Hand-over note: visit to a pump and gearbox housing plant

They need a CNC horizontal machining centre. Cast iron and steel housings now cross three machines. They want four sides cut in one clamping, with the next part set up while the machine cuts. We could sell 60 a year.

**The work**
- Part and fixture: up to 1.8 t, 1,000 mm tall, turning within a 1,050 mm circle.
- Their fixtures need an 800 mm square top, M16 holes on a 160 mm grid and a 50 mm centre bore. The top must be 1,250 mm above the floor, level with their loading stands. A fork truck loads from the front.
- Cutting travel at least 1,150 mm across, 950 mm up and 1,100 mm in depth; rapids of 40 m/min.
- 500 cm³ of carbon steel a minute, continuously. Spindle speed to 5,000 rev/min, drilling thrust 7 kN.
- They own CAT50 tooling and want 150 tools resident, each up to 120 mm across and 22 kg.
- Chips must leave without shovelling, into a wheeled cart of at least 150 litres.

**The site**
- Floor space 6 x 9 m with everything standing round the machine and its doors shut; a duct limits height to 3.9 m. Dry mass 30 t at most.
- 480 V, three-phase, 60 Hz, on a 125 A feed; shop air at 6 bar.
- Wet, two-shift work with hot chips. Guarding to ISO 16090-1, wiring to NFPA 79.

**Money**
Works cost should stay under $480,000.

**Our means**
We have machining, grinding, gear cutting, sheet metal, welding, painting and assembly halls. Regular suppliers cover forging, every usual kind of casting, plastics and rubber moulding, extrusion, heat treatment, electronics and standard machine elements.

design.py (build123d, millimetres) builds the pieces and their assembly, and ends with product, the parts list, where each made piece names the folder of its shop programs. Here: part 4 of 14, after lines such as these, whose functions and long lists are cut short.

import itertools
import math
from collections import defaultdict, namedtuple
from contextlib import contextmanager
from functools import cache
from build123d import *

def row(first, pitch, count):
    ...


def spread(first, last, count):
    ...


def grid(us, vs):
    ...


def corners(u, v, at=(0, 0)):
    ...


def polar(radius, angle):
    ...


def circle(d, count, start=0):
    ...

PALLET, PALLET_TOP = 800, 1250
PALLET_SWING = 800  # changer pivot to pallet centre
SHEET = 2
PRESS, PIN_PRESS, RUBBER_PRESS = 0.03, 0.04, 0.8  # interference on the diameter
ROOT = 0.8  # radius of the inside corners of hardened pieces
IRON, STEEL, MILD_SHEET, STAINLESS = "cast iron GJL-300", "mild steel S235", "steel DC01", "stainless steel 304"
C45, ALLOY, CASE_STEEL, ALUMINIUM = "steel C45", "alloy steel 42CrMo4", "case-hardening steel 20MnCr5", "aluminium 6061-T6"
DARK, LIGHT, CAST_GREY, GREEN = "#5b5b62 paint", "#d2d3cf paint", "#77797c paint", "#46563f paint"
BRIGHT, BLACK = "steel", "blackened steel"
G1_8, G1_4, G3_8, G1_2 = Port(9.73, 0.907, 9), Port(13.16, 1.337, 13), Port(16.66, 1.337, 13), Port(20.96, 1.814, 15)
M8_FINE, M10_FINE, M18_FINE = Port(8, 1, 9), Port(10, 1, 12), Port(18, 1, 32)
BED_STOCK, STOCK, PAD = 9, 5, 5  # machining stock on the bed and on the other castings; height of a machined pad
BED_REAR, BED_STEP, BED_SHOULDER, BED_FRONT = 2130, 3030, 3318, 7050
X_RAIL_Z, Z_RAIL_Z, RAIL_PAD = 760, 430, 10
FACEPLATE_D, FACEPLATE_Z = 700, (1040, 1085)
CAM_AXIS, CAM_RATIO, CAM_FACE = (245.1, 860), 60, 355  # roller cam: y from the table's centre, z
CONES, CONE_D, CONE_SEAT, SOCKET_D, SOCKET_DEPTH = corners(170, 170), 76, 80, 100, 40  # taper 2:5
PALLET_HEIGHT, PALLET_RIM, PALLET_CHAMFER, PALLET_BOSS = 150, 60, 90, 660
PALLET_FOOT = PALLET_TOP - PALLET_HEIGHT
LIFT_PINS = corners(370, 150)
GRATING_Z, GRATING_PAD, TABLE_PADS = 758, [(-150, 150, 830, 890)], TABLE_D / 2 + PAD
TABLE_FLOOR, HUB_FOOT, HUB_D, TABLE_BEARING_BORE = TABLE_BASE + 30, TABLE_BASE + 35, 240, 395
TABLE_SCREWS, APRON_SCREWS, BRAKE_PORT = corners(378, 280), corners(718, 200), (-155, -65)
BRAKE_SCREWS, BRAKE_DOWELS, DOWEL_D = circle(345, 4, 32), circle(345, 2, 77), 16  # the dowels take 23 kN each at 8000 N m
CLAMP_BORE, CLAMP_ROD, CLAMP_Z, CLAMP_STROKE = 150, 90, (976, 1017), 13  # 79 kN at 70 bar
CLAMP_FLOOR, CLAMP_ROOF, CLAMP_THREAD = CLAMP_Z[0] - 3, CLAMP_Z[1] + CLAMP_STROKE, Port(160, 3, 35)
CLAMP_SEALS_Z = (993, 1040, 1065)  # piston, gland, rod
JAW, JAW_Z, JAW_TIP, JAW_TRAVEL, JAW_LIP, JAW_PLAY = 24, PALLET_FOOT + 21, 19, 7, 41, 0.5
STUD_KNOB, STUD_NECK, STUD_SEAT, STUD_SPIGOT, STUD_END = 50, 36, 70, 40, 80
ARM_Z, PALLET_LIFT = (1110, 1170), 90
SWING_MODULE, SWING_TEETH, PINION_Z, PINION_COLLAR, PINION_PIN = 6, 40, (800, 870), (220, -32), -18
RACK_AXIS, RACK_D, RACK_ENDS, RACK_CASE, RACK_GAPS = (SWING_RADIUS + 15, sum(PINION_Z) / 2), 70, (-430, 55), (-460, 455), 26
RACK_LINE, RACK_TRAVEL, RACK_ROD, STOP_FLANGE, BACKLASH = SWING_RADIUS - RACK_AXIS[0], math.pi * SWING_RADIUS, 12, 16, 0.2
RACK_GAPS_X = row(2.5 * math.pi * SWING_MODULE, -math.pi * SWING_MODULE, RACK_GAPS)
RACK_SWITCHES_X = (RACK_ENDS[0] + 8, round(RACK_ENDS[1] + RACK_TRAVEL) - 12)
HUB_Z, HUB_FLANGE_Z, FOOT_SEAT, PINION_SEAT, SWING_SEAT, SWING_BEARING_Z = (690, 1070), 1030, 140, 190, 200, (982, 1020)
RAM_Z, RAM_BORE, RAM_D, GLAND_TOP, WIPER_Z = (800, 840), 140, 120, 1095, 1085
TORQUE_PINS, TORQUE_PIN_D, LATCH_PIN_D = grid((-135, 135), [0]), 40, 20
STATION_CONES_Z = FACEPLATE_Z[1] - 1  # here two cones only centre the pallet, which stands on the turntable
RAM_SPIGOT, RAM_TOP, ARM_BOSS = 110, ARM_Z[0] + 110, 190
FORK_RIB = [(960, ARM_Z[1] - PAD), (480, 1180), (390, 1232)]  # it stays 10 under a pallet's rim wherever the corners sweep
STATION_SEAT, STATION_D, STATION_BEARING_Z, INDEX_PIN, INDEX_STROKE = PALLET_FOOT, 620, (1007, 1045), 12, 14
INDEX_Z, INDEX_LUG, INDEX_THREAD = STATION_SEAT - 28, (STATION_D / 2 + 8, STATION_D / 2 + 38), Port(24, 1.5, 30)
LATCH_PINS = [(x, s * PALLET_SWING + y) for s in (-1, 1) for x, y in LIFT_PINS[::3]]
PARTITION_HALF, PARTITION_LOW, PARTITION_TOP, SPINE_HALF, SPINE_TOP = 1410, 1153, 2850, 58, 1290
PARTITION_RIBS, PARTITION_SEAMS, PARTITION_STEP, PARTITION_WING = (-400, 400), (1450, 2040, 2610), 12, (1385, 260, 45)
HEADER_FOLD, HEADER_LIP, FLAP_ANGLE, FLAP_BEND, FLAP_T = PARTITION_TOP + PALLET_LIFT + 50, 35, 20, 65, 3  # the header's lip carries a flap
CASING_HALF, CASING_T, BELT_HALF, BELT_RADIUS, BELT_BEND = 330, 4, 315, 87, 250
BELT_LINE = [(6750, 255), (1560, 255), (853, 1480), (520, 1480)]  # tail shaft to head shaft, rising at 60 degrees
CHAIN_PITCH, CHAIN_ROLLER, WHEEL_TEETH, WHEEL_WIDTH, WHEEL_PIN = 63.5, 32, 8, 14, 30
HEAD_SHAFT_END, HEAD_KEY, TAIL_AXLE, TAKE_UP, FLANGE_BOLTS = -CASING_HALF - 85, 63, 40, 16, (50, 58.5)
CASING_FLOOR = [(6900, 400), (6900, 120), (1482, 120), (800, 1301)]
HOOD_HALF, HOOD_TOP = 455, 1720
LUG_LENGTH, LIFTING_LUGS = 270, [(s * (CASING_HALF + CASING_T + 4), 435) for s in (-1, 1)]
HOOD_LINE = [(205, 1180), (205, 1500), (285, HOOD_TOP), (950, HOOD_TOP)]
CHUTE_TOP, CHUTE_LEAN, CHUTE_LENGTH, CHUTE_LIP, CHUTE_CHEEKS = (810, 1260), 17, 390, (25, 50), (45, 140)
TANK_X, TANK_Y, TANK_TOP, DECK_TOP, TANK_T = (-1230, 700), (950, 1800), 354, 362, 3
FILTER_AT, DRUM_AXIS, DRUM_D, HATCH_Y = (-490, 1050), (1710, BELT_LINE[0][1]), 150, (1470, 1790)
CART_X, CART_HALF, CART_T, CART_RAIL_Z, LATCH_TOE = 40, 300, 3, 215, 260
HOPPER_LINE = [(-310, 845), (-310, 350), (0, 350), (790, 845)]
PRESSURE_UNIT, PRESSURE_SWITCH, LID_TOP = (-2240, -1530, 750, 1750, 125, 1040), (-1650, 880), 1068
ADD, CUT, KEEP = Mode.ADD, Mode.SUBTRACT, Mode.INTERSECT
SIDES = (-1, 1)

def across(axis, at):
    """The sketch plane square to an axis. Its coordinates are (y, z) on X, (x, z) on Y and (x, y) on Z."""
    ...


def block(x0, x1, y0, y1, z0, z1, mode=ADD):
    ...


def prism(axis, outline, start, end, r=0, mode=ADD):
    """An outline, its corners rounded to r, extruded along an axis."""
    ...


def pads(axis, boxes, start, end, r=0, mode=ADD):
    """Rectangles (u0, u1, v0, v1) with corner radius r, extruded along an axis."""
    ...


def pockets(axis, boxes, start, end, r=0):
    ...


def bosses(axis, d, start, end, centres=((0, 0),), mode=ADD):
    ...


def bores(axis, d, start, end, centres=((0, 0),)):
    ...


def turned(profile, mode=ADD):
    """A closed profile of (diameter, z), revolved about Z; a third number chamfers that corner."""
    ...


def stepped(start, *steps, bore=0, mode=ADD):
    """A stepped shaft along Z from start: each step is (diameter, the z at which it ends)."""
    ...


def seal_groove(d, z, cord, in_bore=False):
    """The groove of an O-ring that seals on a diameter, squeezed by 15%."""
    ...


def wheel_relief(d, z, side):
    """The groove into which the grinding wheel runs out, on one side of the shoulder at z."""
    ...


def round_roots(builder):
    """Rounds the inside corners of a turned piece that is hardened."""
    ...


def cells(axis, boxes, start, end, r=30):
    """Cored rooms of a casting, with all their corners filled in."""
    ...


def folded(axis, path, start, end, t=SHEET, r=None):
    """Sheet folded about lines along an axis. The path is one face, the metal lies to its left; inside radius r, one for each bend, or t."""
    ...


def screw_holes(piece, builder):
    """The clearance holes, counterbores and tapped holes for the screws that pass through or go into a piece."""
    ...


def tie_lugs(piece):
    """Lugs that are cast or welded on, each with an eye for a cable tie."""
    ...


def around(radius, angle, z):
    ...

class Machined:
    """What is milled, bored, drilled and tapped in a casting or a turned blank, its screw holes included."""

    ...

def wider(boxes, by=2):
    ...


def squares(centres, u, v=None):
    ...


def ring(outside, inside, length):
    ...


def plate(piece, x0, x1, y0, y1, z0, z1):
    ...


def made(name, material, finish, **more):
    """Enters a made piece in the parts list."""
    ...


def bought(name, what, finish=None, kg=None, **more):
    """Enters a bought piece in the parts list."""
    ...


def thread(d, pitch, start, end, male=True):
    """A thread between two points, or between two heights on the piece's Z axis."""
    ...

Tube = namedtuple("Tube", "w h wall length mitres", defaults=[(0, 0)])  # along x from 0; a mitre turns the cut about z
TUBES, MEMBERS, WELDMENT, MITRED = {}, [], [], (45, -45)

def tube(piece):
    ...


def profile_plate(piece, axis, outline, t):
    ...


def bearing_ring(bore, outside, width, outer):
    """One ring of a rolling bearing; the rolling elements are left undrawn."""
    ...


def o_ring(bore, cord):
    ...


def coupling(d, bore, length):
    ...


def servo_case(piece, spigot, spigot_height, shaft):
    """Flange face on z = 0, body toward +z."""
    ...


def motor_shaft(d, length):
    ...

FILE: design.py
# Pallet clamp: the piston draws four jaws down into the gland's bore, which closes them over the knob of the pallet's stud.

@made("Clamp piston", ALLOY, BRIGHT)
def make_clamp_piston():
    (low, high), crown, rod, nose = CLAMP_Z, CLAMP_BORE - 0.06, CLAMP_ROD - 0.05, JAW_Z + JAW / 2 + 10
    floor, neck = PALLET_FOOT - CLAMP_STROKE - 3, 2 * (JAW_LIP - JAW_PLAY)  # the jaws' lips stop on the neck
    with BuildPart() as part:
        turned([(0, low), (crown, low, 1), (crown, high - 6, 1), (110, high - 6), (110, high), (rod, high), (rod, JAW_Z + 4), (rod - 3, JAW_Z + 8),
                (neck, JAW_Z + 8), (neck, nose, 1), (STUD_KNOB + 1, nose, 2), (STUD_KNOB + 1, floor), (0, floor)])
        seal_groove(CLAMP_BORE, CLAMP_SEALS_Z[0], 5)
        wheel_relief(CLAMP_ROD, high, 1)
        round_roots(part)
        with Machined("Clamp piston", part) as cut:
            for axis in "XY":
                cut.holes_at("drill", axis, JAW - 1, CLAMP_ROD / 2, -CLAMP_ROD / 2, [(0, JAW_Z)])
        for axis in "XY":
            pockets(axis, squares([(0, JAW_Z)], JAW / 2), -CLAMP_ROD / 2, CLAMP_ROD / 2, ROOT)
    return part.part


@made("Clamp gland", CASE_STEEL, BLACK, threads=[thread(*CLAMP_THREAD[:2], FACEPLATE_Z[1] - CLAMP_THREAD.depth + 7, FACEPLATE_Z[1] - 6)])
def make_clamp_gland():
    seat, spigot, top, room = FACEPLATE_Z[1], CLAMP_BORE - 0.05, PALLET_FOOT + 50, CLAMP_ROD + 2 * JAW_TRAVEL
    start = seat - CLAMP_THREAD.depth + 7
    with BuildPart() as part:
        turned([(CLAMP_ROD, CLAMP_ROOF, 1), (spigot, CLAMP_ROOF, 1), (spigot, start), (CLAMP_THREAD.d, start, 2), (CLAMP_THREAD.d, seat - 6),
                (CLAMP_THREAD.d - 4.5, seat - 6),
                (CLAMP_THREAD.d - 4.5, seat), (190, seat, 0.5), (190, seat + 10, 1), (138, seat + 10), (138, top, 4), (room, top, 1), (room, JAW_Z + 8),
                (CLAMP_ROD, JAW_Z + 1)])
        seal_groove(CLAMP_BORE, CLAMP_SEALS_Z[1], 5)
        seal_groove(CLAMP_ROD, CLAMP_SEALS_Z[2], 4, in_bore=True)
        wheel_relief(CLAMP_BORE, start, -1)
        round_roots(part)
        with Machined("Clamp gland", part) as cut:
            cut.holes_at("drill", "Z", 10, seat + 10, seat, circle(174, 4))  # for a pin spanner
    return part.part


@bought("Clamp seal", "ORING 141x5")
def make_clamp_seal():
    return o_ring(141, 5)


@bought("Clamp rod seal", "ORING 89.5x4")
def make_clamp_rod_seal():
    return o_ring(89.5, 4)


@made("Clamp jaw", "bearing steel 100Cr6", BRIGHT)
def make_clamp_jaw():
    """A segment of a turned ring: it lies with a face on the stud's cone and in the gland's bore, at 140 N/mm2. Its lip keeps it out of the stud's way"""
    half, tip, heel = JAW / 2 - 0.04, 2 * JAW_TIP, CLAMP_ROD - 0.04
    with BuildPart() as part:
        turned([(tip + 14, -half), (heel, -half, 7), (heel, half + 5, 1), (2 * JAW_LIP, half + 5), (2 * JAW_LIP, half), (tip, half, 7), (tip, 7 - half)])
        with Machined("Clamp jaw", part):
            pass
        block(0, heel, -half, half, -JAW, JAW, KEEP)
        for y, z in corners(half, half):  # clear of the window's corners
            prism("X", [(y + u, z + v) for u, v in circle(2, 4)], 0, heel, mode=CUT)
    return part.part


@made("Pallet stud", CASE_STEEL, BLACK)
def make_pallet_stud():
    knob, spigot = JAW_Z - PALLET_FOOT - JAW / 2 + 1, STUD_SPIGOT - 0.04
    with BuildPart() as part:
        turned([(0, 0), (STUD_KNOB, 0, 4), (STUD_KNOB, knob), (STUD_NECK, knob + 7), (STUD_NECK, STUD_SEAT - 12, 2), (64, STUD_SEAT - 12, 1), (64, STUD_SEAT, 0.5),
                (spigot, STUD_SEAT), (spigot, STUD_END, 1), (0, STUD_END)])
        wheel_relief(STUD_SPIGOT, STUD_SEAT, 1)
        round_roots(part)
        screw_holes("Pallet stud", part)
    return part.part


TABLE_BEARING = "axial-radial rotary table bearing 395 x 525 x 65"
ROLLER_CAM = "roller cam reducer set 1:60, turret and cam shaft"
TABLE_SERVO = "AC servo motor 130 frame, 480 V 3.5 kW, 16 N m, 2000 rpm, absolute encoder, with oil seal"
CAM_BEARING = "angular contact ball bearing 7211, 55 x 100 x 21"


@bought("Table bearing outer", TABLE_BEARING, BRIGHT, 20)
def make_table_bearing_outer():
    with BuildPart() as part:
        stepped(0, (525, 60), bore=450.1)
        screw_holes("Table bearing outer", part)
    return part.part


@bought("Table bearing inner", TABLE_BEARING, BRIGHT, 13)
def make_table_bearing_inner():
    with BuildPart() as part:
        stepped(5, (450, 65), bore=395)
        screw_holes("Table bearing inner", part)
    return part.part


@bought("Cam turret", ROLLER_CAM, BRIGHT, 34)
def make_cam_turret():
    with BuildPart() as part:
        stepped(-30, (390, 30), bore=240)
        screw_holes("Cam turret", part)
    return part.part


@bought("Cam shaft", ROLLER_CAM, BRIGHT, 14)
def make_cam_shaft():
    with BuildPart() as part:
        stepped(-161, (55, -140), *[step for z in row(-84, 40, 5) for step in ((70, z - 4), (99.8, z + 12))], (66, 140), (55, 161), (24, CAM_FACE - 62))
    return part.part


@bought("Cam bearing outer", CAM_BEARING, BRIGHT, 0.4)
def make_cam_bearing_outer():
    return bearing_ring(55, 100, 21, outer=True)


@bought("Cam bearing inner", CAM_BEARING, BRIGHT, 0.22)
def make_cam_bearing_inner():
    return bearing_ring(55, 100, 21, outer=False)


@bought("Table coupling", "disc coupling with clamp hubs 24 / 24, 60 N m", "aluminium", 0.5)
def make_table_coupling():
    return coupling(60, 24, 60)


@bought("Table servo", TABLE_SERVO, "black paint", 15)
def make_table_servo():
    return servo_case("Table servo", 110, 6, 24)


@bought("Table servo shaft", TABLE_SERVO, BRIGHT, 0.4)
def make_table_servo_shaft():
    return motor_shaft(24, 58)


@bought("Table brake", "hydraulic clamping sleeve 240, 70 bar, 8000 N m, with a round and a diamond dowel, and an O-ring at its port", BLACK, 11)
def make_table_brake():
    with BuildPart() as part:
        stepped(0, (380, 14), (300, 35), bore=HUB_D + 0.2)
        bores("Z", 6, 0, 8, [BRAKE_PORT])
        bosses("Z", DOWEL_D, -18, 0, BRAKE_DOWELS)
        chamfer(part.edges().group_by(Axis.Z)[0], 1)
        spot, r = Vector(BRAKE_DOWELS[1]), DOWEL_D / 2
        for way in (spot.normalized(), -spot.normalized()):  # the second dowel is relieved toward the first, and bears only round the axis
            side = way.rotate(Axis.Z, 90)
            prism("Z", [spot + way * u + side * v for u, v in ((1.5, -r - 1), (r - 2, 0), (1.5, r + 1), (r + 1, r + 1), (r + 1, -r - 1))], -18, 0, mode=CUT)
        screw_holes("Table brake", part)
    return part.part


@made("Locating cone", CASE_STEEL, BRIGHT)
def make_locating_cone():
    """Air from its tip cleans the taper; the back pressure tells that the pallet is seated"""
    collar, gauge = 9, PALLET_FOOT - FACEPLATE_Z[1]
    with BuildPart() as part:
        turned([(8, -25), (CONE_SEAT + 2 * PRESS, -25, 1.5), (CONE_SEAT + 2 * PRESS, 0), (110, 0, 0.5), (110, collar, 1), (CONE_D, collar), (CONE_D, gauge),
                (CONE_D - 14, gauge + 35, 2), (8, gauge + 35)])
        wheel_relief(CONE_SEAT, 0, -1)
        wheel_relief(CONE_D, collar, 1)
        round_roots(part)
    return part.part


@made("Pallet socket", CASE_STEEL, BRIGHT)
def make_pallet_socket():
    with BuildPart() as part:
        turned([(CONE_D, 0), (SOCKET_D + 2 * PRESS, 0, 0.5), (SOCKET_D + 2 * PRESS, SOCKET_DEPTH, 1.5), (CONE_D - 0.4 * SOCKET_DEPTH, SOCKET_DEPTH)])
    return part.part


@made("Pallet", IRON, "#55565a steel")
def make_pallet():
    half, flat, rim, top = PALLET / 2, PALLET / 2 - PALLET_CHAMFER, PALLET_HEIGHT - PALLET_RIM, PALLET_HEIGHT
    outline = [(half + STOCK, STOCK - flat), (half + STOCK, flat - STOCK), (flat - STOCK, half + STOCK), (STOCK - flat, half + STOCK)]
    with BuildPart() as part:
        prism("Z", outline + [(-x, -y) for x, y in outline], rim - STOCK, top + STOCK)
        bosses("Z", PALLET_BOSS + 2 * STOCK, -STOCK, rim)
        bores("Z", 150, -STOCK, STUD_SEAT - STOCK)  # cored
        cells("Z", squares(circle(390, 4), 88), -40, top - 50, 45)
        with Machined("Pallet", part) as cut:
            whole = squares([(0, 0)], half + 60)
            cut.mill("Z", whole, 0, -STOCK)
            cut.mill("Z", whole, rim, 0, 25, PALLET_BOSS)
            cut.mill("Z", whole, top, top + STOCK)
            for axis, s in grid("XY", SIDES):
                cut.mill(axis, [(-half, half, rim - STOCK, top + STOCK)], s * half, s * (half + STOCK))
            cut.holes_at("fit", "Z", SOCKET_D, 0, SOCKET_DEPTH, CONES)
            cut.holes_at("fit", "Z", 100, STUD_SEAT - STOCK, STUD_SEAT)
            cut.holes_at("fit", "Z", 25, rim, rim + 18, LIFT_PINS)
            cut.holes_at("fit", "Z", 50, top, top - 25)
            cut.holes_at("fit", "Z", STUD_SPIGOT, STUD_SEAT, STUD_END + 1)
            cut.holes_at("tap", "Z", 16, top, top - 32, [p for p in grid(row(-320, 160, 5), row(-320, 160, 5)) if p != (0, 0)])  # for fixtures
            cut.holes_at("tap", "Y", 12, -half, 22 - half, [(x, rim + 30) for x in (-40, 40)])  # for an edge locator
    return part.part


@made("Grating", "ductile iron GJS-600", "#8a8c8c paint")
def make_grating():
    """Step over the chip trough; it travels with the table."""
    back, knee, notch, nose, middle_half, half = -TABLE_PADS - PAD, -465, -665, -742, 375, 620
    pitch, slot, depth, rim = 60, 50, 30, 15
    inner, outer = row(-5.5 * pitch, pitch, 12), [s * x for s in SIDES for x in row(middle_half + slot / 2, pitch, 4)]
    with BuildPart() as part:
        prism("X", [(back, 890), (back - rim, 890), (back - rim, 840), (knee, GRATING_Z), (knee, GRATING_Z - depth), (knee + rim, GRATING_Z - depth), (back, 810)],
              -middle_half, middle_half)
        pads("Z", [(-half, half, nose, knee)], GRATING_Z - depth, GRATING_Z, 6)
        pads("Y", GRATING_PAD, back, STOCK - TABLE_PADS)
        pockets("Z", [(20 - middle_half, middle_half - 20, nose - 20, notch)], GRATING_Z - depth, GRATING_Z, 6)
        for centres, start, end in ((inner, knee, back - rim), (inner, notch + rim, knee - rim), (outer, nose + rim, knee - rim)):
            pockets("Z", [(x - slot / 2, x + slot / 2, start, end) for x in centres], GRATING_Z - depth, 890, 6)
        with Machined("Grating", part) as cut:
            cut.mill("Y", wider(GRATING_PAD), -TABLE_PADS, STOCK - TABLE_PADS)
    return part.part


@made("Setter bracket", STEEL, LIGHT)
def make_setter_bracket():
    with BuildPart() as part:
        folded("Y", [(-700, 800), (-400, 800), (-400, 900)], -490, 140, 8, 10)
        screw_holes("Setter bracket", part)
    return part.part


@bought("Tool setter", "touch sensor for tool length and breakage in a guard box, 24 V", LIGHT, 18)
def make_tool_setter():
    with BuildPart() as part:
        prism("X", [(0, 0), (250, 0), (250, 430), (65, 430), (65, 395), (0, 365)], 0, 140)
        pockets("X", [(85, 230, 220, 400), (85, 230, 30, 200)], 0, 1.5, 4)
        pockets("Z", [(35, 105, 115, 200)], 428, 430, 4)
        bosses("X", 9, -2.5, 0, [(25, 90), (25, 340), (75, 412)])
        bosses("Y", 9, -2.5, 0, grid((20, 120), [335]))
        bosses("Y", 9, 62.5, 65, grid((50, 100), [412]))
        screw_holes("Tool setter", part)
    return part.part


# ---------------------------------------------------------------- Pallet changer

RACK_OILER = (-370, RACK_AXIS[0], RACK_AXIS[1] + 58)


@made("Changer base", IRON, CAST_GREY)
def make_changer_base():
    """Bridges the trough; holds the swing drive and the loading station"""
    seat, sole, deck, top, station = STATION_BEARING_Z[1], Z_RAIL_Z + PAD, Z_RAIL_Z + 45, HUB_FLANGE_Z - 1, [(0, PALLET_SWING)]
    feet, case, switches = [(s * 350, s * 470, -40, 1040) for s in SIDES], squares([RACK_AXIS], 58), grid(RACK_SWITCHES_X, RACK_AXIS[:1])
    with BuildPart() as part:
        pads("Z", [(-475, 475, -50, 1050)], sole, deck, 20)
        pads("Z", feet, Z_RAIL_Z - STOCK, sole, 15)
        pockets("Z", [(s * 215, s * 335, y, y + 440) for s in SIDES for y in (30, 530)], sole, deck, 30)  # chips fall through
        pads("Z", [(-200, 200, -50, 1000)], deck, 920, 30)
        turned([(0, 650), (380, 650), (380, top - 30), (326, top - 15), (326, top + STOCK), (0, top + STOCK)])  # the hub's flange drips clear of its collar
        bosses("Z", 360, 920, seat + STOCK, station)
        near, far = [PALLET_SWING + r for r in INDEX_LUG]
        prism("X", [(960, 940), (1000, 940), (far + STOCK, 1000), (far + STOCK, INDEX_Z + 22), (near, INDEX_Z + 22), (near, 1030), (960, 1030)], -25, 25)
        pads("X", case, RACK_CASE[0] - STOCK, RACK_CASE[1] + STOCK, 8)
        cells("Z", [(-170, 170, y, y + 360) for y in (225, 610)], sole - 30, 890)
        cells("Z", [(-170, 170, -28, 195)], sole - 30, 660)
        bores("X", 100, -200, 200, [(90, 560)])  # for the lift's hose and the Z servo's leads
        bores("Z", 262, 890, seat + STOCK, station)
        stepped(640, (80, HUB_Z[0] - 10), (190, HUB_Z[0] + STOCK), (210 - 2 * STOCK, 730), (266, top + STOCK), mode=CUT)
        bores("X", RACK_D - 2 * STOCK, RACK_CASE[0] - STOCK, RACK_CASE[1] + STOCK, [RACK_AXIS])
        tie_lugs("Changer base")
        with Machined("Changer base", part) as cut:
            cut.mill("Z", wider(feet), Z_RAIL_Z, Z_RAIL_Z - STOCK)
            cut.mill("Z", squares([(0, 0)], 195), top, top + STOCK)
            cut.mill("Z", squares(station, 185), seat, seat + STOCK)
            cut.mill("Y", [(-27, 27, 995, INDEX_Z + 26)], far, far + STOCK)
            for s, x in zip(SIDES, RACK_CASE):
                cut.mill("X", wider(case), x, x + s * STOCK)
                cut.holes_at("fit", "X", RACK_D, x, 0, [RACK_AXIS])
            cut.holes_at("fit", "Z", 280, top, SWING_BEARING_Z[0] - 1)
            cut.holes_at("fit", "Z", 210, 730, HUB_Z[0])
            cut.holes_at("fit", "Z", 280, seat, STATION_BEARING_Z[0], station)
            cut.holes_at("tap", "Y", INDEX_THREAD.d, far, near, [(0, INDEX_Z)], INDEX_THREAD.pitch)
            cut.holes_at("tap", "Z", 20, deck, Z_RAIL_Z, corners(420, 250, (0, 500)))  # for eye bolts
            cut.port(M8_FINE, RACK_OILER, (RACK_OILER[0], RACK_AXIS[0], RACK_AXIS[1] + RACK_D / 2 - 2), 5)  # oil to rack and pinion
            cut.holes_at("counterbore", "Z", 20, RACK_AXIS[1] + 58, RACK_AXIS[1] + 51, switches)
            cut.holes_at("tap", "Z", M8_FINE.d, RACK_AXIS[1] + 58, RACK_AXIS[1] + 30, switches, M8_FINE.pitch)
    return part.part


@made("Station table", IRON, CAST_GREY)
def make_station_table():
    """The loading station's turntable. It is turned by hand and locked at every quarter; its rim sheds the coolant clear of the bearing"""
    (low, shoulder), top, under, over = STATION_BEARING_Z, STATION_SEAT, STATION_SEAT - 45, 2 * STOCK
    with BuildPart() as part:
        turned([(120, low - STOCK), (224 + over, low - STOCK), (224 + over, under - STOCK, 6), (STATION_D + over, under - STOCK), (STATION_D + over, top + STOCK),
                (0, top + STOCK), (0, under), (120, under, 10)])
        with Machined("Station table", part) as cut:
            turned([(0, low), (SWING_SEAT + PRESS, low, 2), (SWING_SEAT + PRESS, shoulder), (224, shoulder), (224, under), (STATION_D, under, 1),
                    (STATION_D, top, 2), (0, top)], KEEP)
            cut.holes_at("fit", "Z", 112, top, STATION_CONES_Z, CONES[::3])
            cut.holes_at("fit", "Z", CONE_SEAT, STATION_CONES_Z, under, CONES[::3])
            cut.holes_at("tap", "Z", 16, top, top - 26)  # for an eye bolt
            for angle in row(0, 90, 4):
                cut.hole("fit", INDEX_PIN, around(STATION_D / 2, angle, INDEX_Z), around(STATION_D / 2 - 16, angle, INDEX_Z))
    return part.part


STATION_BEARING = "double-row angular contact ball bearing 200 x 280 x 80, sealed and greased"
INDEX_PLUNGER = "spring-loaded indexing plunger M24 x 1.5, pin 12, stroke 14, with knob, stainless"


@bought("Index plunger body", INDEX_PLUNGER, "stainless steel", 0.13, threads=[thread(*INDEX_THREAD[:2], -INDEX_THREAD.depth, 0)])
def make_index_plunger_body():
    with BuildPart() as part:
        prism("Z", circle(27 / math.cos(math.pi / 6), 6), 0, 12)
        stepped(-INDEX_THREAD.depth - 6, (20, -INDEX_THREAD.depth), (INDEX_THREAD.d, 0))
        stepped(-INDEX_THREAD.depth - 6, (INDEX_PIN, -20), (16, INDEX_STROKE - 16), (INDEX_PIN, 12), mode=CUT)
    return part.part


@bought("Index plunger pin", INDEX_PLUNGER, "black plastic", 0.09)
def make_index_plunger_pin():
    pin, tip = INDEX_PIN - 0.06, STATION_D / 2 - INDEX_LUG[1] - INDEX_STROKE + 2
    with BuildPart() as part:
        turned([(0, tip), (pin, tip, 1), (pin, -20), (15.9, -20), (15.9, -16), (pin, -16), (pin, 13), (22, 13), (22, 32), (36, 36), (36, 46, 3), (0, 46)])
    return part.part


@made("Rack stop", C45, BLACK)
def make_rack_stop():
    """Closes the rack's bore, and ends the swing at half a turn"""
    nose, spigot = RACK_ENDS[1] + RACK_TRAVEL - RACK_CASE[1], RACK_D - 0.2
    with BuildPart() as part:
        turned([(0, nose), (spigot, nose, 1), (spigot, 0), (128, 0), (128, STOP_FLANGE, 1), (0, STOP_FLANGE)])
        with Machined("Rack stop", part) as cut:
            cut.mill("Z", [(s * 50, s * 70, -45, 45) for s in SIDES], 0, STOP_FLANGE)
    return part.part


@made("Swing hub", C45, BLACK)
def make_swing_hub():
    """Turns in the base, and is the barrel of the lift cylinder"""
    (foot, top), seat, vent = HUB_Z, PINION_SEAT + 3 * PRESS, RAM_Z[1] + PALLET_LIFT - 4
    collar = PINION_Z[0] + PINION_COLLAR[1]
    with BuildPart() as part:
        turned([(0, foot), (FOOT_SEAT, foot, 2), (FOOT_SEAT, foot + 33), (160, foot + 33), (160, collar - 30), (seat - 4, collar - 10), (seat, collar), (seat, PINION_Z[1]),
                (SWING_SEAT - 1, PINION_Z[1]), (SWING_SEAT - 1, SWING_BEARING_Z[0] - 4), (SWING_SEAT, SWING_BEARING_Z[0]), (SWING_SEAT, SWING_BEARING_Z[1]),
                (224, SWING_BEARING_Z[1]),
                (224, HUB_FLANGE_Z), (340, HUB_FLANGE_Z, 1), (340, top, 2), (RAM_BORE + 3, top), (RAM_BORE, top - 5), (RAM_BORE, RAM_Z[0]), (110, RAM_Z[0]),
                (110, RAM_Z[0] - 3), (0, RAM_Z[0] - 3)])
        with Machined("Swing hub", part) as cut:
            cut.holes_at("fit", "Z", TORQUE_PIN_D, top, HUB_FLANGE_Z, TORQUE_PINS)
            cut.holes_at("drill", "X", 10, seat / 2, PINION_COLLAR[0] / 2 - 63, [(0, PINION_Z[0] + PINION_PIN)])
            cut.port(G1_2, (0, 0, foot), (0, 0, RAM_Z[0]), 12)
            cut.hole("drill", 4, (0, -SWING_SEAT / 2, vent), (0, 2 - RAM_BORE / 2, vent))
    return part.part


LIFT_SWIVEL = "hydraulic swivel joint G1/2 with hose-burst valve, 210 bar"

@bought("Lift swivel body", LIFT_SWIVEL, BRIGHT, 0.9)
def make_lift_swivel_body():
    with BuildPart() as part:
        stepped(-110, (50, -20))
        stepped(-70, (30, -55), (24, -20), mode=CUT)
        bores("Z", 12, -95, -70)
        bores("X", G1_2.d, -25, G1_2.depth - 25, [(0, -90)])
        bores("X", 10, -25, 0, [(0, -90)])
    return part.part


@bought("Lift swivel stem", LIFT_SWIVEL, BRIGHT, 0.3, threads=[thread(*G1_2[:2], 0, G1_2.depth - 1)])
def make_lift_swivel_stem():
    with BuildPart() as part:
        prism("Z", circle(32 / math.cos(math.pi / 6), 6), -16, 0)
        stepped(-70, (30, -55), (24, 0), (G1_2.d, G1_2.depth - 1))
        bores("Z", 12, -70, G1_2.depth)
    return part.part


SWING_BEARING = "four-point contact ball bearing 200 x 280 x 38, with lip seals, greased for life"


@bought("Swing bearing outer", SWING_BEARING, BRIGHT, 4)
def make_swing_bearing_outer():
    return bearing_ring(200, 280, 38, outer=True)


@bought("Swing bearing inner", SWING_BEARING, BRIGHT, 2.3)
def make_swing_bearing_inner():
    return bearing_ring(200, 280, 38, outer=False)


FOOT_BEARING = "angular contact ball bearing 7028, 140 x 210 x 33"


@bought("Foot bearing outer", FOOT_BEARING, BRIGHT, 2.3)
def make_foot_bearing_outer():
    return bearing_ring(140, 210, 33, outer=True)


@bought("Foot bearing inner", FOOT_BEARING, BRIGHT, 1.2)
def make_foot_bearing_inner():
    return bearing_ring(140, 210, 33, outer=False)


def spur_gear(m, teeth, start, end, backlash=BACKLASH):
    """Involute teeth, 20 degrees, along Z; a gap faces +y."""
    pitch = m * teeth / 2
    base = pitch * math.cos(math.radians(20))

    def flank(radius, side):
        unrolled = [math.tan(a) - a for a in (math.acos(min(base / radius, 1)), math.radians(20))]
        return polar(radius, 90 + side * math.degrees((math.pi * m / 4 + backlash / 2) / pitch + unrolled[0] - unrolled[1]))

    radii = (pitch - 1.25 * m, pitch - m / 2, pitch, pitch + m / 2, pitch + m + 0.5)
    with BuildSketch(mode=Mode.PRIVATE) as gap:
        with BuildLine():
            for side in SIDES:
                Spline(*[flank(r, side) for r in radii])
            for r in (radii[0], radii[-1]):
                Line(flank(r, -1), flank(r, 1))
        make_face()
        fillet(gap.vertices().group_by(Axis.Y)[0], m / 3)
    with BuildSketch(across("Z", start)) as wheel:
        Circle(pitch + m)
        with PolarLocations(0, teeth):
            add(gap.sketch, mode=CUT)
    extrude(wheel.sketch, end - start)


def rack_teeth(m, line, gaps, width, backlash=BACKLASH):
    """The gaps of a rack along X whose teeth point to -y; line is the y of its pitch line."""
    half, lean = math.pi * m / 4 + backlash / 2, math.tan(math.radians(20))
    with BuildSketch(across("Z", -width / 2)) as section:
        with Locations(*grid(gaps, [line])):
            Polygon((-half - m * lean, -m), (half + m * lean, -m), (half - 1.25 * m * lean, 1.25 * m), (1.25 * m * lean - half, 1.25 * m), align=None)
        fillet(section.vertices().group_by(Axis.Y)[-1], m / 4)
    extrude(section.sketch, width, mode=CUT)


@made("Swing pinion", ALLOY, BRIGHT)
def make_swing_pinion():
    width, (collar, end) = PINION_Z[1] - PINION_Z[0], PINION_COLLAR
    with BuildPart() as part:  # shrunk on the hub and pinned
        spur_gear(SWING_MODULE, SWING_TEETH, 0, width)
        bosses("Z", collar, end, 0)
        fillet(part.edges().filter_by(GeomType.CIRCLE).filter_by(lambda edge: edge.radius == collar / 2).sort_by(Axis.Z)[-1], ROOT)
        bores("Z", PINION_SEAT, end, width)
        with Machined("Swing pinion", part) as cut:
            cut.holes_at("drill", "X", 10, collar / 2, PINION_SEAT / 2 - 1, [(0, PINION_PIN)])
    return part.part


@made("Swing rack", ALLOY, BRIGHT, threads=[thread(27, 2, (RACK_ENDS[0], RACK_ROD, 0), (RACK_ENDS[0] + 40, RACK_ROD, 0), male=False)])
def make_swing_rack():
    with BuildPart() as part:
        bosses("X", RACK_D - 0.08, *RACK_ENDS)
        chamfer(part.edges().filter_by(GeomType.CIRCLE), 1.5)
        with Machined("Swing rack", part) as cut:
            cut.mill("Y", [(*RACK_ENDS, -RACK_D / 2, RACK_D / 2)], RACK_LINE - SWING_MODULE, -RACK_D / 2)
            cut.holes_at("tap", "X", 27, RACK_ENDS[0], RACK_ENDS[0] + 40, [(RACK_ROD, 0)], 2)
        rack_teeth(SWING_MODULE, RACK_LINE, RACK_GAPS_X, RACK_D)
    return part.part


SWING_CYLINDER, SWING_PORTS = "hydraulic cylinder 63 / 36 x 380, front flange, cushioned, 70 bar", (42, 515)


@bought("Swing cylinder", SWING_CYLINDER, "black paint", 10)
def make_swing_cylinder():
    with BuildPart() as part:
        pads("Z", [(-48, 48, -58, 58)], 0, 20, 6)
        bosses("Z", 76, 20, 490)
        pads("Z", [(-45, 45, -45, 45)], 490, 540, 6)
        tie_lugs("Swing cylinder")
        stepped(0, (36.1, 60), (63, 490), mode=CUT)
        bores("X", G3_8.d, 25, 45, grid([0], SWING_PORTS))
        screw_holes("Swing cylinder", part)
    return part.part


@bought("Swing cylinder rod", SWING_CYLINDER, "chrome", 5, threads=[thread(27, 2, -66, -30)])
def make_swing_cylinder_rod():
    with BuildPart() as part:
        stepped(-66, (27, -30), (36, 60 + RACK_TRAVEL), (62.9, 490))
    return part.part


@made("Lift ram", ALLOY, "chrome")
def make_lift_ram():
    """Its spigot stands one diameter deep in the arm, and takes the moment of one loaded pallet at 120 N/mm2"""
    crown, rod, spigot = RAM_BORE - 0.08, RAM_D - 0.06, RAM_SPIGOT + PIN_PRESS
    with BuildPart() as part:
        turned([(0, RAM_Z[0]), (crown, RAM_Z[0], 1.5), (crown, RAM_Z[1], 1), (rod, RAM_Z[1]), (rod, ARM_Z[0] - 13), (spigot, ARM_Z[0] - 1), (spigot, RAM_TOP, 3),
                (0, RAM_TOP)])
        seal_groove(RAM_BORE, sum(RAM_Z) / 2, 5)
        screw_holes("Lift ram", part)
    return part.part


@bought("Ram seal", "ORING 131x5")
def make_ram_seal():
    return o_ring(131, 5)


@bought("Ram wiper", "ORING 119.5x4")
def make_ram_wiper():
    return o_ring(119.5, 4)


@made("Lift gland", "bronze CuSn12", "bronze")
def make_lift_gland():
    foot, sleeve = RAM_Z[1] + PALLET_LIFT, RAM_BORE - 0.04
    with BuildPart() as part:
        turned([(RAM_D, foot, 1), (sleeve, foot, 1), (sleeve, HUB_Z[1]), (200, HUB_Z[1], 0.5), (200, GLAND_TOP, 1), (RAM_D, GLAND_TOP, 1)])
        seal_groove(RAM_D, WIPER_Z, 4, in_bore=True)
        screw_holes("Lift gland", part)
    return part.part


@made("Torque pin", ALLOY, BRIGHT)
def make_torque_pin():
    seat = HUB_Z[1] - HUB_FLANGE_Z
    with BuildPart() as part:
        turned([(0, 0), (TORQUE_PIN_D + PIN_PRESS, 0, 1.5), (TORQUE_PIN_D + PIN_PRESS, seat), (TORQUE_PIN_D - 1, seat), (TORQUE_PIN_D - 1, seat + 3),
                (TORQUE_PIN_D - 0.08, seat + 3),
                (TORQUE_PIN_D - 0.08, 240, 3), (0, 240)])
    return part.part


@made("Changer arm", "ductile iron GJS-600", CAST_GREY)
def make_changer_arm():
    """A fork at each end reaches under a pallet's rim"""
    mouth, low, high = PALLET_BOSS / 2 + 10, ARM_Z[0] + PAD, ARM_Z[1] - PAD
    seats = squares([(x, s * PALLET_SWING + y) for s in SIDES for x, y in LIFT_PINS], 28, 40)
    with BuildPart() as part:
        pads("Z", [(-450, 450, -PALLET_SWING - 200, PALLET_SWING + 200)], low, high, 30)
        pockets("Z", [(-mouth, mouth, s * (PALLET_SWING - mouth), s * 2000) for s in SIDES], low, high, mouth - 1)
        pockets("Z", [(sx * 60, sx * 330, sy * 130, sy * 380) for sx, sy in corners(1, 1)], low, high, 50)
        block(-450, 450, -SPINE_HALF, SPINE_HALF, high, SPINE_TOP)
        cells("Z", [(s * 185, s * 375, -28, 28) for s in SIDES], low - 20, SPINE_TOP - 45, 20)
        for s in SIDES:  # a rib stiffens each pair of tines
            prism("X", FORK_RIB + [(-y, z) for y, z in FORK_RIB[::-1]], s * 410, s * 450)
        pads("Z", seats, high, ARM_Z[1] + STOCK, 10)
        bosses("Z", ARM_BOSS, ARM_Z[0] - STOCK, FORK_RIB[-1][1])
        bores("Z", RAM_SPIGOT - 2 * STOCK, ARM_Z[0] - STOCK, RAM_TOP - STOCK)
        with Machined("Changer arm", part) as cut:
            cut.mill("Z", wider(seats), ARM_Z[1], ARM_Z[1] + STOCK)
            cut.mill("Z", squares([(0, 0)], ARM_BOSS / 2 + 5), ARM_Z[0], ARM_Z[0] - STOCK)
            cut.holes_at("fit", "Z", RAM_SPIGOT, ARM_Z[0], RAM_TOP)
            cut.holes_at("fit", "Z", TORQUE_PIN_D, SPINE_TOP, low, TORQUE_PINS)
            cut.holes_at("fit", "Z", LATCH_PIN_D, ARM_Z[1], ARM_Z[1] - 30, LATCH_PINS)
            cut.holes_at("tap", "Z", 20, SPINE_TOP, SPINE_TOP - 45, grid((-300, 300), [0]))  # for eye bolts
    return part.part


@made("Latch pin", ALLOY, BRIGHT)
def make_latch_pin():
    with BuildPart() as part:
        turned([(0, -28), (LATCH_PIN_D + PRESS, -28, 1), (LATCH_PIN_D + PRESS, 0), (24.8, 0), (24.8, 9), (18, 15), (0, 15)])
        wheel_relief(LATCH_PIN_D, 0, -1)
        round_roots(part)
    return part.part


@made("Partition skin", MILD_SHEET, LIGHT)
def make_partition_skin():
    """Two skins, stepped in four bands and welded rim to rim over two ribs, make a box that sits astride the arm's spine."""
    face, end = SPINE_HALF + SHEET, PARTITION_HALF - SHEET
    bands = [face, face - PARTITION_STEP] * 2
    steps = [(bands[k + (s > 0)], z + s * PARTITION_STEP / 2) for k, z in enumerate(PARTITION_SEAMS) for s in SIDES]
    with BuildPart() as part:
        folded("X", [(0, PARTITION_LOW), (face, PARTITION_LOW), *steps, (bands[-1], PARTITION_TOP), (0, PARTITION_TOP)], -end, end, r=12)
        block(-455, 455, 0, 100, PARTITION_LOW, 1235, CUT)
        screw_holes("Partition skin", part)
    return part.part


@made("Partition wing", MILD_SHEET, LIGHT)
def make_partition_wing():
    """Closes an end of the partition and follows its swing circle to both sides; the rounded edges turn the spray back."""
    x, y, lip = PARTITION_WING
    half = [(PARTITION_HALF, SPINE_HALF + 25), (x, y), (x - lip, y)]
    with BuildPart() as part:
        folded("Z", [(u, -v) for u, v in half[::-1]] + half, PARTITION_LOW, PARTITION_TOP, r=(12, 250, 250, 12))
    return part.part


@made("Partition rib", STEEL, LIGHT)
def make_partition_rib():
    half = SPINE_HALF - PARTITION_STEP
    with BuildPart() as part:
        folded("Z", [(25, half), (-25, half), (-25, -half), (25, -half)], SPINE_TOP + 3, PARTITION_TOP - 15, 3)
    return part.part


@made("Partition seal", "rubber NBR", "black rubber")
def make_partition_seal():
    """A flap from the header's lip, whose edge is at z = 0, down onto the partition. It bends up as that lifts, and rides on its middle as it swings."""
    free = (HEADER_FOLD - PARTITION_TOP - polar(FLAP_T, FLAP_ANGLE)[1]) / polar(1, FLAP_ANGLE)[0] - HEADER_LIP
    return plate("Partition seal", -PARTITION_HALF, PARTITION_HALF, -FLAP_T, 0, -free, HEADER_LIP - 5)


# ---------------------------------------------------------------- Chip conveyor and coolant tank

@made("Conveyor side", STEEL, DARK)
def make_conveyor_side():
    """The head shaft's bearing and gear motor slide in its slots to take up the belt."""
    top, (y, z), (u, v) = HOOD_TOP - SHEET, BELT_LINE[-1], FLANGE_BOLTS
    with BuildPart() as part:
        prism("X", [*CASING_FLOOR, (335, CASING_FLOOR[-1][1]), (335, top), (883, top), (1644, 400)], 0, CASING_T)
        pockets("X", squares([(y, z)], 18 + TAKE_UP, 18), 0, CASING_T, 16)
        pockets("X", squares(grid((y - u, y, y + u), (z - v, z + v)), 5.75 + TAKE_UP, 5.75), 0, CASING_T, 5)
        bores("X", TAIL_AXLE + 0.3, 0, CASING_T, BELT_LINE[:1])
        bores("X", DRUM_D + 0.4, 0, CASING_T, [DRUM_AXIS])  # the only way into the tank is through the filter's drum
    return part.part


@made("Conveyor pan", STEEL, DARK)
def make_conveyor_pan():
    with BuildPart() as part:
        folded("X", CASING_FLOOR[::-1], -CASING_HALF, CASING_HALF, CASING_T, 5)
    return part.part


@made("Conveyor lid", MILD_SHEET, DARK)
def make_conveyor_lid():
    with BuildPart() as part:
        folded("X", [(BED_REAR, 400), (1644, 400), (937, 1624.5)], -CASING_HALF, CASING_HALF)
    return part.part


@made("Casing bar", STEEL, DARK)
def make_casing_bar():
    return plate("Casing bar", -CASING_HALF, CASING_HALF, -25, 25, -12, 0)


@bought("Hinged belt", "conveyor chain, pitch 63.5, with hinged slats 630 wide and cleats", BLACK, 260)
def make_hinged_belt():
    """A band with its cleats; the slats' hinges and the chain's rollers in the wheels' teeth are left out"""
    with BuildLine() as line:
        FilletPolyline(*BELT_LINE, radius=BELT_BEND)
    path = line.wire()
    outer, inner = [path.offset_2d(r) for r in (BELT_RADIUS + 5, BELT_RADIUS)]
    with BuildPart() as part:
        with BuildSketch(Plane.YZ):
            add(Face(outer))
            add(Face(inner), mode=CUT)
        extrude(amount=BELT_HALF, both=True)
        with BuildSketch(Plane.YZ):
            with Locations(*[Location(outer @ (k / 28), math.degrees(math.atan2((outer % (k / 28)).Y, (outer % (k / 28)).X))) for k in range(28)]):
                Rectangle(4, 36)
            add(Face(inner), mode=CUT)
        extrude(amount=BELT_HALF - 20, both=True)
    return part.part


def belt_track(line, side, near):
    """Flat bar 25 x 6 that follows the belt's middle line at a distance"""
    with BuildPart() as part:
        with BuildSketch(Plane.YZ):
            for distance, mode in ((near + 6, ADD), (near, CUT)):
                with BuildLine():
                    FilletPolyline(*line, radius=BELT_BEND)
                    offset(amount=distance, side=side)
                make_face(mode=mode)
        extrude(amount=12.5, both=True)
    return part.part


TRACK_LINE = [(BELT_LINE[0][0] - 95, BELT_LINE[0][1]), *BELT_LINE[1:3], (BELT_LINE[3][0] + 60, BELT_LINE[3][1])]


@made("Carrying track", STEEL, DARK)
def make_carrying_track():
    return belt_track(TRACK_LINE, Side.RIGHT, BELT_RADIUS - 6.2)


@made("Return track", STEEL, DARK)
def make_return_track():
    return belt_track(TRACK_LINE, Side.LEFT, BELT_RADIUS + 5.2)


@made("Curve shoe", STEEL, DARK)
def make_curve_shoe():
    """Holds the belt down where it turns upward."""
    tail, knee, crest = [Vector(point) for point in BELT_LINE[:3]]
    return belt_track([knee + (tail - knee).normalized() * 300, knee, knee + (crest - knee).normalized() * 300], Side.RIGHT, BELT_RADIUS + 6)


WHEEL_CIRCLE = CHAIN_PITCH / math.sin(math.pi / WHEEL_TEETH)


def tooth_gap(angle):
    """The ends of the two flanks that open by 60 degrees from a roller's seat."""
    feet = [Vector(polar(WHEEL_CIRCLE / 2, angle)) + Vector(polar(CHAIN_ROLLER / 2, angle + s * 120)) for s in SIDES]
    tips = [foot + Vector(polar(24, angle + s * 30)) for s, foot in zip(SIDES, feet)]
    return [(point.X, point.Y) for point in (tips[0], *feet, tips[1])]


@made("Belt wheel", C45, BLACK)
def make_belt_wheel():
    with BuildPart() as part:
        turned([(30.1, 0, 1), (2 * BELT_RADIUS, 0, 2), (2 * BELT_RADIUS, WHEEL_WIDTH, 2), (60, WHEEL_WIDTH), (60, 45, 1), (30.1, 45, 1)])
        with Machined("Belt wheel", part) as cut:
            cut.holes_at("drill", "X", 10, 30, -30, [(0, WHEEL_PIN)])
        bores("Z", CHAIN_ROLLER, 0, WHEEL_WIDTH, circle(WHEEL_CIRCLE, WHEEL_TEETH))
        for angle in row(0, 360 / WHEEL_TEETH, WHEEL_TEETH):
            prism("Z", tooth_gap(angle), 0, WHEEL_WIDTH, mode=CUT)
    return part.part


@bought("Spring pin", "slotted spring pin ISO 8752, 10 x 60", BLACK, material="spring steel")
def make_spring_pin():
    return ring(10 + PRESS, 6, 60)


@made("Tail drum", IRON, CAST_GREY)
def make_tail_drum():
    end, rim = CASING_HALF - 0.5, BELT_HALF - WHEEL_WIDTH
    with BuildPart() as part:
        stepped(-end - 3, (68, -BELT_HALF), (2 * BELT_RADIUS, -rim), (68, rim), (2 * BELT_RADIUS, BELT_HALF), (68, end + 3), bore=TAIL_AXLE - 6)
        bores("Z", 46, 60 - end, end - 60)  # packed with grease
        with Machined("Tail drum", part) as cut:
            for s in SIDES:
                cut.mill("Z", squares([(0, 0)], 40), s * end, s * (end + 3))
                cut.holes_at("fit", "Z", TAIL_AXLE + 0.1, s * end, s * (end - 62))
    return part.part


@made("Tail axle", STEEL, BRIGHT)
def make_tail_axle():
    with BuildPart() as part:
        stepped(-CASING_HALF - 9, (TAIL_AXLE, CASING_HALF + 9))
    return part.part


@made("Head shaft", C45, BLACK)
def make_head_shaft():
    shoulder, end = -CASING_HALF - CASING_T - 1, CASING_HALF + 45
    with BuildPart() as part:
        turned([(0, HEAD_SHAFT_END), (24.97, HEAD_SHAFT_END, 1), (24.97, shoulder), (30, shoulder, 1), (30, end, 1), (0, end)])
        with Machined("Head shaft", part) as cut:
            cut.mill("X", [(-4, 4, HEAD_SHAFT_END - 10, HEAD_SHAFT_END + HEAD_KEY + 3)], 8.5, 13, 3)
            cut.holes_at("drill", "X", 10, 15, -15, [(0, s * (BELT_HALF - WHEEL_PIN)) for s in SIDES])
    return part.part


CONVEYOR_DRIVE = "worm gear motor with hollow shaft 25 and key 8 x 7, 480 V 0.2 kW, 4 rpm, 250 N m, torque limiter"
FLANGE_BEARING = "flange bearing unit, size 206, with concentric clamp collar"


@bought("Conveyor gear motor", CONVEYOR_DRIVE, DARK, 11)
def make_conveyor_gear_motor():
    with BuildPart() as part:
        pads("Z", [(-80, 80, -80, 80)], 0, 15, 10)
        pads("Z", [(-55, 55, -50, 95)], 15, 90, 15)
        bosses("X", 100, 55, 270, [(0, 66)])
        stepped(0, (40.1, 12), (70, 78), (40.1, 90), mode=CUT)
        screw_holes("Conveyor gear motor", part)
    return part.part


@bought("Conveyor drive hub", CONVEYOR_DRIVE, BRIGHT)
def make_conveyor_drive_hub():
    with BuildPart() as part:
        stepped(1, (40, 12.1), (69.9, 77.9), (40, 90), bore=25)
        block(8.7, 15.5, -3.99, 3.99, 81 - HEAD_KEY, 81)
    return part.part


@bought("Flange bearing housing", FLANGE_BEARING, DARK, 0.6)
def make_flange_bearing_housing():
    with BuildPart() as part:
        prism("Z", [(-46, 0), (0, -92), (46, 0), (0, 92)], 0, 15, 14)
        bosses("Z", 80, 0, 31)
        stepped(0, (50, 8), (62, 26), (50, 31), mode=CUT)
        screw_holes("Flange bearing housing", part)
    return part.part


@bought("Flange bearing insert", FLANGE_BEARING, BRIGHT)
def make_flange_bearing_insert():
    with BuildPart() as part:
        stepped(2, (42, 8.05), (61.9, 25.95), (42, 40), bore=30)
    return part.part


@made("Hood", MILD_SHEET, DARK)
def make_hood():
    with BuildPart() as part:
        folded("X", [(HOOD_LINE[-1][0], 1630), *HOOD_LINE[::-1]], SHEET - HOOD_HALF, HOOD_HALF - SHEET)
        pockets("Z", wider([(x - 4, x + 4, y, y + LUG_LENGTH) for x, y in LIFTING_LUGS], 1.5), HOOD_TOP - SHEET, HOOD_TOP, 2)
        screw_holes("Hood", part)
    return part.part


@made("Chute", MILD_SHEET, DARK)
def make_chute():
    """Hangs behind the hood, with a cheek on each side of the casing; its lip throws drips and chips toward the cart. Its y runs upward."""
    half, (drop, reach), (top, low) = CASING_HALF + CASING_T + SHEET, CHUTE_LIP, CHUTE_CHEEKS
    with BuildPart() as part:
        folded("Y", [(half, -low), (half, 0), (-half, 0), (-half, -low)], 8 - CHUTE_LENGTH, 0, r=3)
        prism("X", [(0, -top), (0, -low), (8 - CHUTE_LENGTH, -low)], -half, half, mode=CUT)
        folded("X", [(0, 0), (-CHUTE_LENGTH, 0), (-CHUTE_LENGTH - drop, reach)], 8 - half, half - 8, r=3)
    return part.part


@made("Hood side", MILD_SHEET, DARK)
def make_hood_side():
    return profile_plate("Hood side", "X", [*HOOD_LINE, (HOOD_LINE[-1][0], HOOD_LINE[0][1])], SHEET)


@made("Lifting lug", STEEL, DARK)
def make_lifting_lug():
    """Stands on the conveyor's side, through a slot in the hood."""
    with BuildPart() as part:
        prism("X", [(0, -80), (LUG_LENGTH, -80), (LUG_LENGTH, 15), (75, 125), (20, 125), (0, 100)], -4, 4)
        bores("X", 32, -4, 4, [(48, 85)])
    return part.part


@bought("Conveyor switch box", "conveyor switch box with forward, reverse and stop, IP65", LIGHT, 0.6)
def make_conveyor_switch_box():
    with BuildPart() as part:
        pads("Y", [(-70, 70, 0, 100)], 0, 45, 5)
        screw_holes("Conveyor switch box", part)
    return part.part


@made("Tank shell", STEEL, DARK)
def make_tank_shell():
    with BuildPart() as part:
        folded("X", [(TANK_Y[0], TANK_TOP), (TANK_Y[0], 0), (TANK_Y[1], 0), (TANK_Y[1], TANK_TOP)], *TANK_X, TANK_T)
        block(-CASING_HALF - CASING_T, CASING_HALF + CASING_T, TANK_Y[1] - 10, TANK_Y[1], CASING_FLOOR[1][1], TANK_TOP, CUT)
    return part.part


@made("Tank end", STEEL, DARK)
def make_tank_end():
    """Two close the tank; a third lies on the deck's hatch."""
    return plate("Tank end", 0, TANK_T, *TANK_Y, 0, TANK_TOP)


PUMPS, LEVEL_GAUGE = grid([520], (1150, 1550)), (-850, 1410)


@made("Tank deck", STEEL, DARK)
def make_tank_deck():
    with BuildPart() as part:
        block(TANK_X[0] - 10, TANK_X[1] + 10, TANK_Y[0] - 25, TANK_Y[1] + 10, TANK_TOP, DECK_TOP)
        block(-CASING_HALF - 6, CASING_HALF + 6, 1300, TANK_Y[1] + 10, TANK_TOP, DECK_TOP, CUT)
        pockets("Z", [(TANK_X[0] + 20, -CASING_HALF + 30, *HATCH_Y)], TANK_TOP, DECK_TOP, 10)  # to clean the tank and draw the drum
        bores("Z", 150, TANK_TOP, DECK_TOP, PUMPS)
        bores("Z", 50, TANK_TOP, DECK_TOP, [LEVEL_GAUGE])
        screw_holes("Tank deck", part)
    return part.part


@bought("Level gauge", "float level gauge with low-level switch 24 V and clamp collar", "white plastic", 0.4)
def make_level_gauge():
    with BuildPart() as part:
        stepped(-320, (12, -130), (44, -80), (12, -12), (50, 0), (70, 12), (30, 140))
    return part.part


@bought("Coolant pump", "immersion coolant pump 480 V 1.1 kW, 150 l/min at 3 bar", "black paint", 24)
def make_coolant_pump():
    with BuildPart() as part:
        stepped(-320, (140, -200), (70, 0), (215, 12), (110, 90), (160, 330), (140, 360))
        block(-45, 45, 60, 125, 170, 270)
        screw_holes("Coolant pump", part)
    return part.part


@bought("Drum filter", "drum filter unit, mesh 0.2, with end seals, chain drive and spray bar, 300 l/min, 480 V 0.1 kW", DARK, 60)
def make_drum_filter():
    """Its drum lies across the conveyor between the belt's two runs; the clean coolant leaves by its open end."""
    (y, z), side = (DRUM_AXIS[0] - FILTER_AT[1], DRUM_AXIS[1] - DECK_TOP), CASING_HALF + CASING_T - FILTER_AT[0]
    with BuildPart() as part:
        block(-175, 150, 0, 400, 0, 5)
        pads("Z", [(-150, 150, 0, 400)], 5, 620, 6)
        prism("X", [(390, 20), (390, 160), (y + 50, z + 50), (y + 50, z - 50), (y - 50, z - 50), (430, 20)], 114, 144)
        bosses("X", DRUM_D, 114, side + 4, [(y, z)])
        bores("X", DRUM_D - 10, 150, side + 4, [(y, z)])
        screw_holes("Drum filter", part)
    return part.part


PRESSURE_PACK = "high-pressure coolant unit on castors, 70 bar, 30 l/min, 480 V 4 kW, with filter and isolator, ready wired"


@bought("Pressure unit", PRESSURE_PACK, "#77787d paint", 300)
def make_pressure_unit():
    x0, x1, y0, y1, z0, z1 = PRESSURE_UNIT
    with BuildPart() as part:
        pads("Z", [(x0, x1, y0, y1)], z0, z1, 8)
        block(x0 + 20, x1 - 20, y0 + 20, y1 - 20, z0 + 40, z1 - 20, CUT)
        pads("Z", [(x0, x0 + 330, y0, y1)], z1, z1 + 25, 8)
        pads("Z", [(x0 + 335, x1 + 15, y0 - 15, y1 + 15)], z1, LID_TOP, 10)  # the tank's lid
        block(x0 + 40, x0 + 240, y0 + 60, y0 + 160, z1 + 25, z1 + 75)
        pads("Y", squares([PRESSURE_SWITCH], 42), y0 - 8, y0, 6)  # isolator
        bosses("Y", 62, y0 - 22, y0, [PRESSURE_SWITCH])
        pads("Y", squares([PRESSURE_SWITCH], 8, 34), y0 - 42, y0 - 22, 4)
        pads("Y", [(-1880, -1730, 670, 780)], y0 - 8, y0, 6)  # display
        pockets("Y", [(-1865, -1745, 700, 765)], y0 - 8, y0 - 6, 2)
        bosses("Y", 14, y0 - 4, y0, grid(spread(x0 + 60, x1 - 60, 4), [960]))
        for x in (x0 + 60, x1 - 60):
            bosses("X", 100, x - 16, x + 16, grid((y0 + 70, y1 - 70), [50]))
            pads("Z", [(x - 25, x + 25, y - 30, y + 30) for y in (y0 + 70, y1 - 70)], 40, z0)
    return part.part


# ---------------------------------------------------------------- Chip cart

CART_FRAME, CART_RIM = (CART_HALF - 15, -390, 650), (CART_HALF + 23, -330, 812)  # middles of the tubes: half width, rear, front
for (side, end), (half, rear, front), section in ((("Cart rail", "Cart cross bar"), CART_FRAME, (60, 40, 3)), (("Rim side", "Rim back"), CART_RIM, (40, 50, 3))):
    TUBES |= {side: Tube(*section, front - rear, MITRED), end: Tube(*section, 2 * half, MITRED)}


@made("Cart rail", STEEL, "#4a4d45 paint")
def make_cart_rail():
    return tube("Cart rail")


@made("Cart cross bar", STEEL, "#4a4d45 paint")
def make_cart_cross_bar():
    return tube("Cart cross bar")


@made("Rim side", STEEL, BRIGHT)
def make_rim_side():
    return tube("Rim side")


@made("Rim back", STEEL, BRIGHT)
def make_rim_back():
    return tube("Rim back")


@made("Hopper shell", STEEL, GREEN)
def make_hopper_shell():
    with BuildPart() as part:
        folded("X", HOPPER_LINE, -CART_HALF, CART_HALF, CART_T)
    return part.part


@made("Hopper side", STEEL, GREEN)
def make_hopper_side():
    return profile_plate("Hopper side", "X", HOPPER_LINE, CART_T)
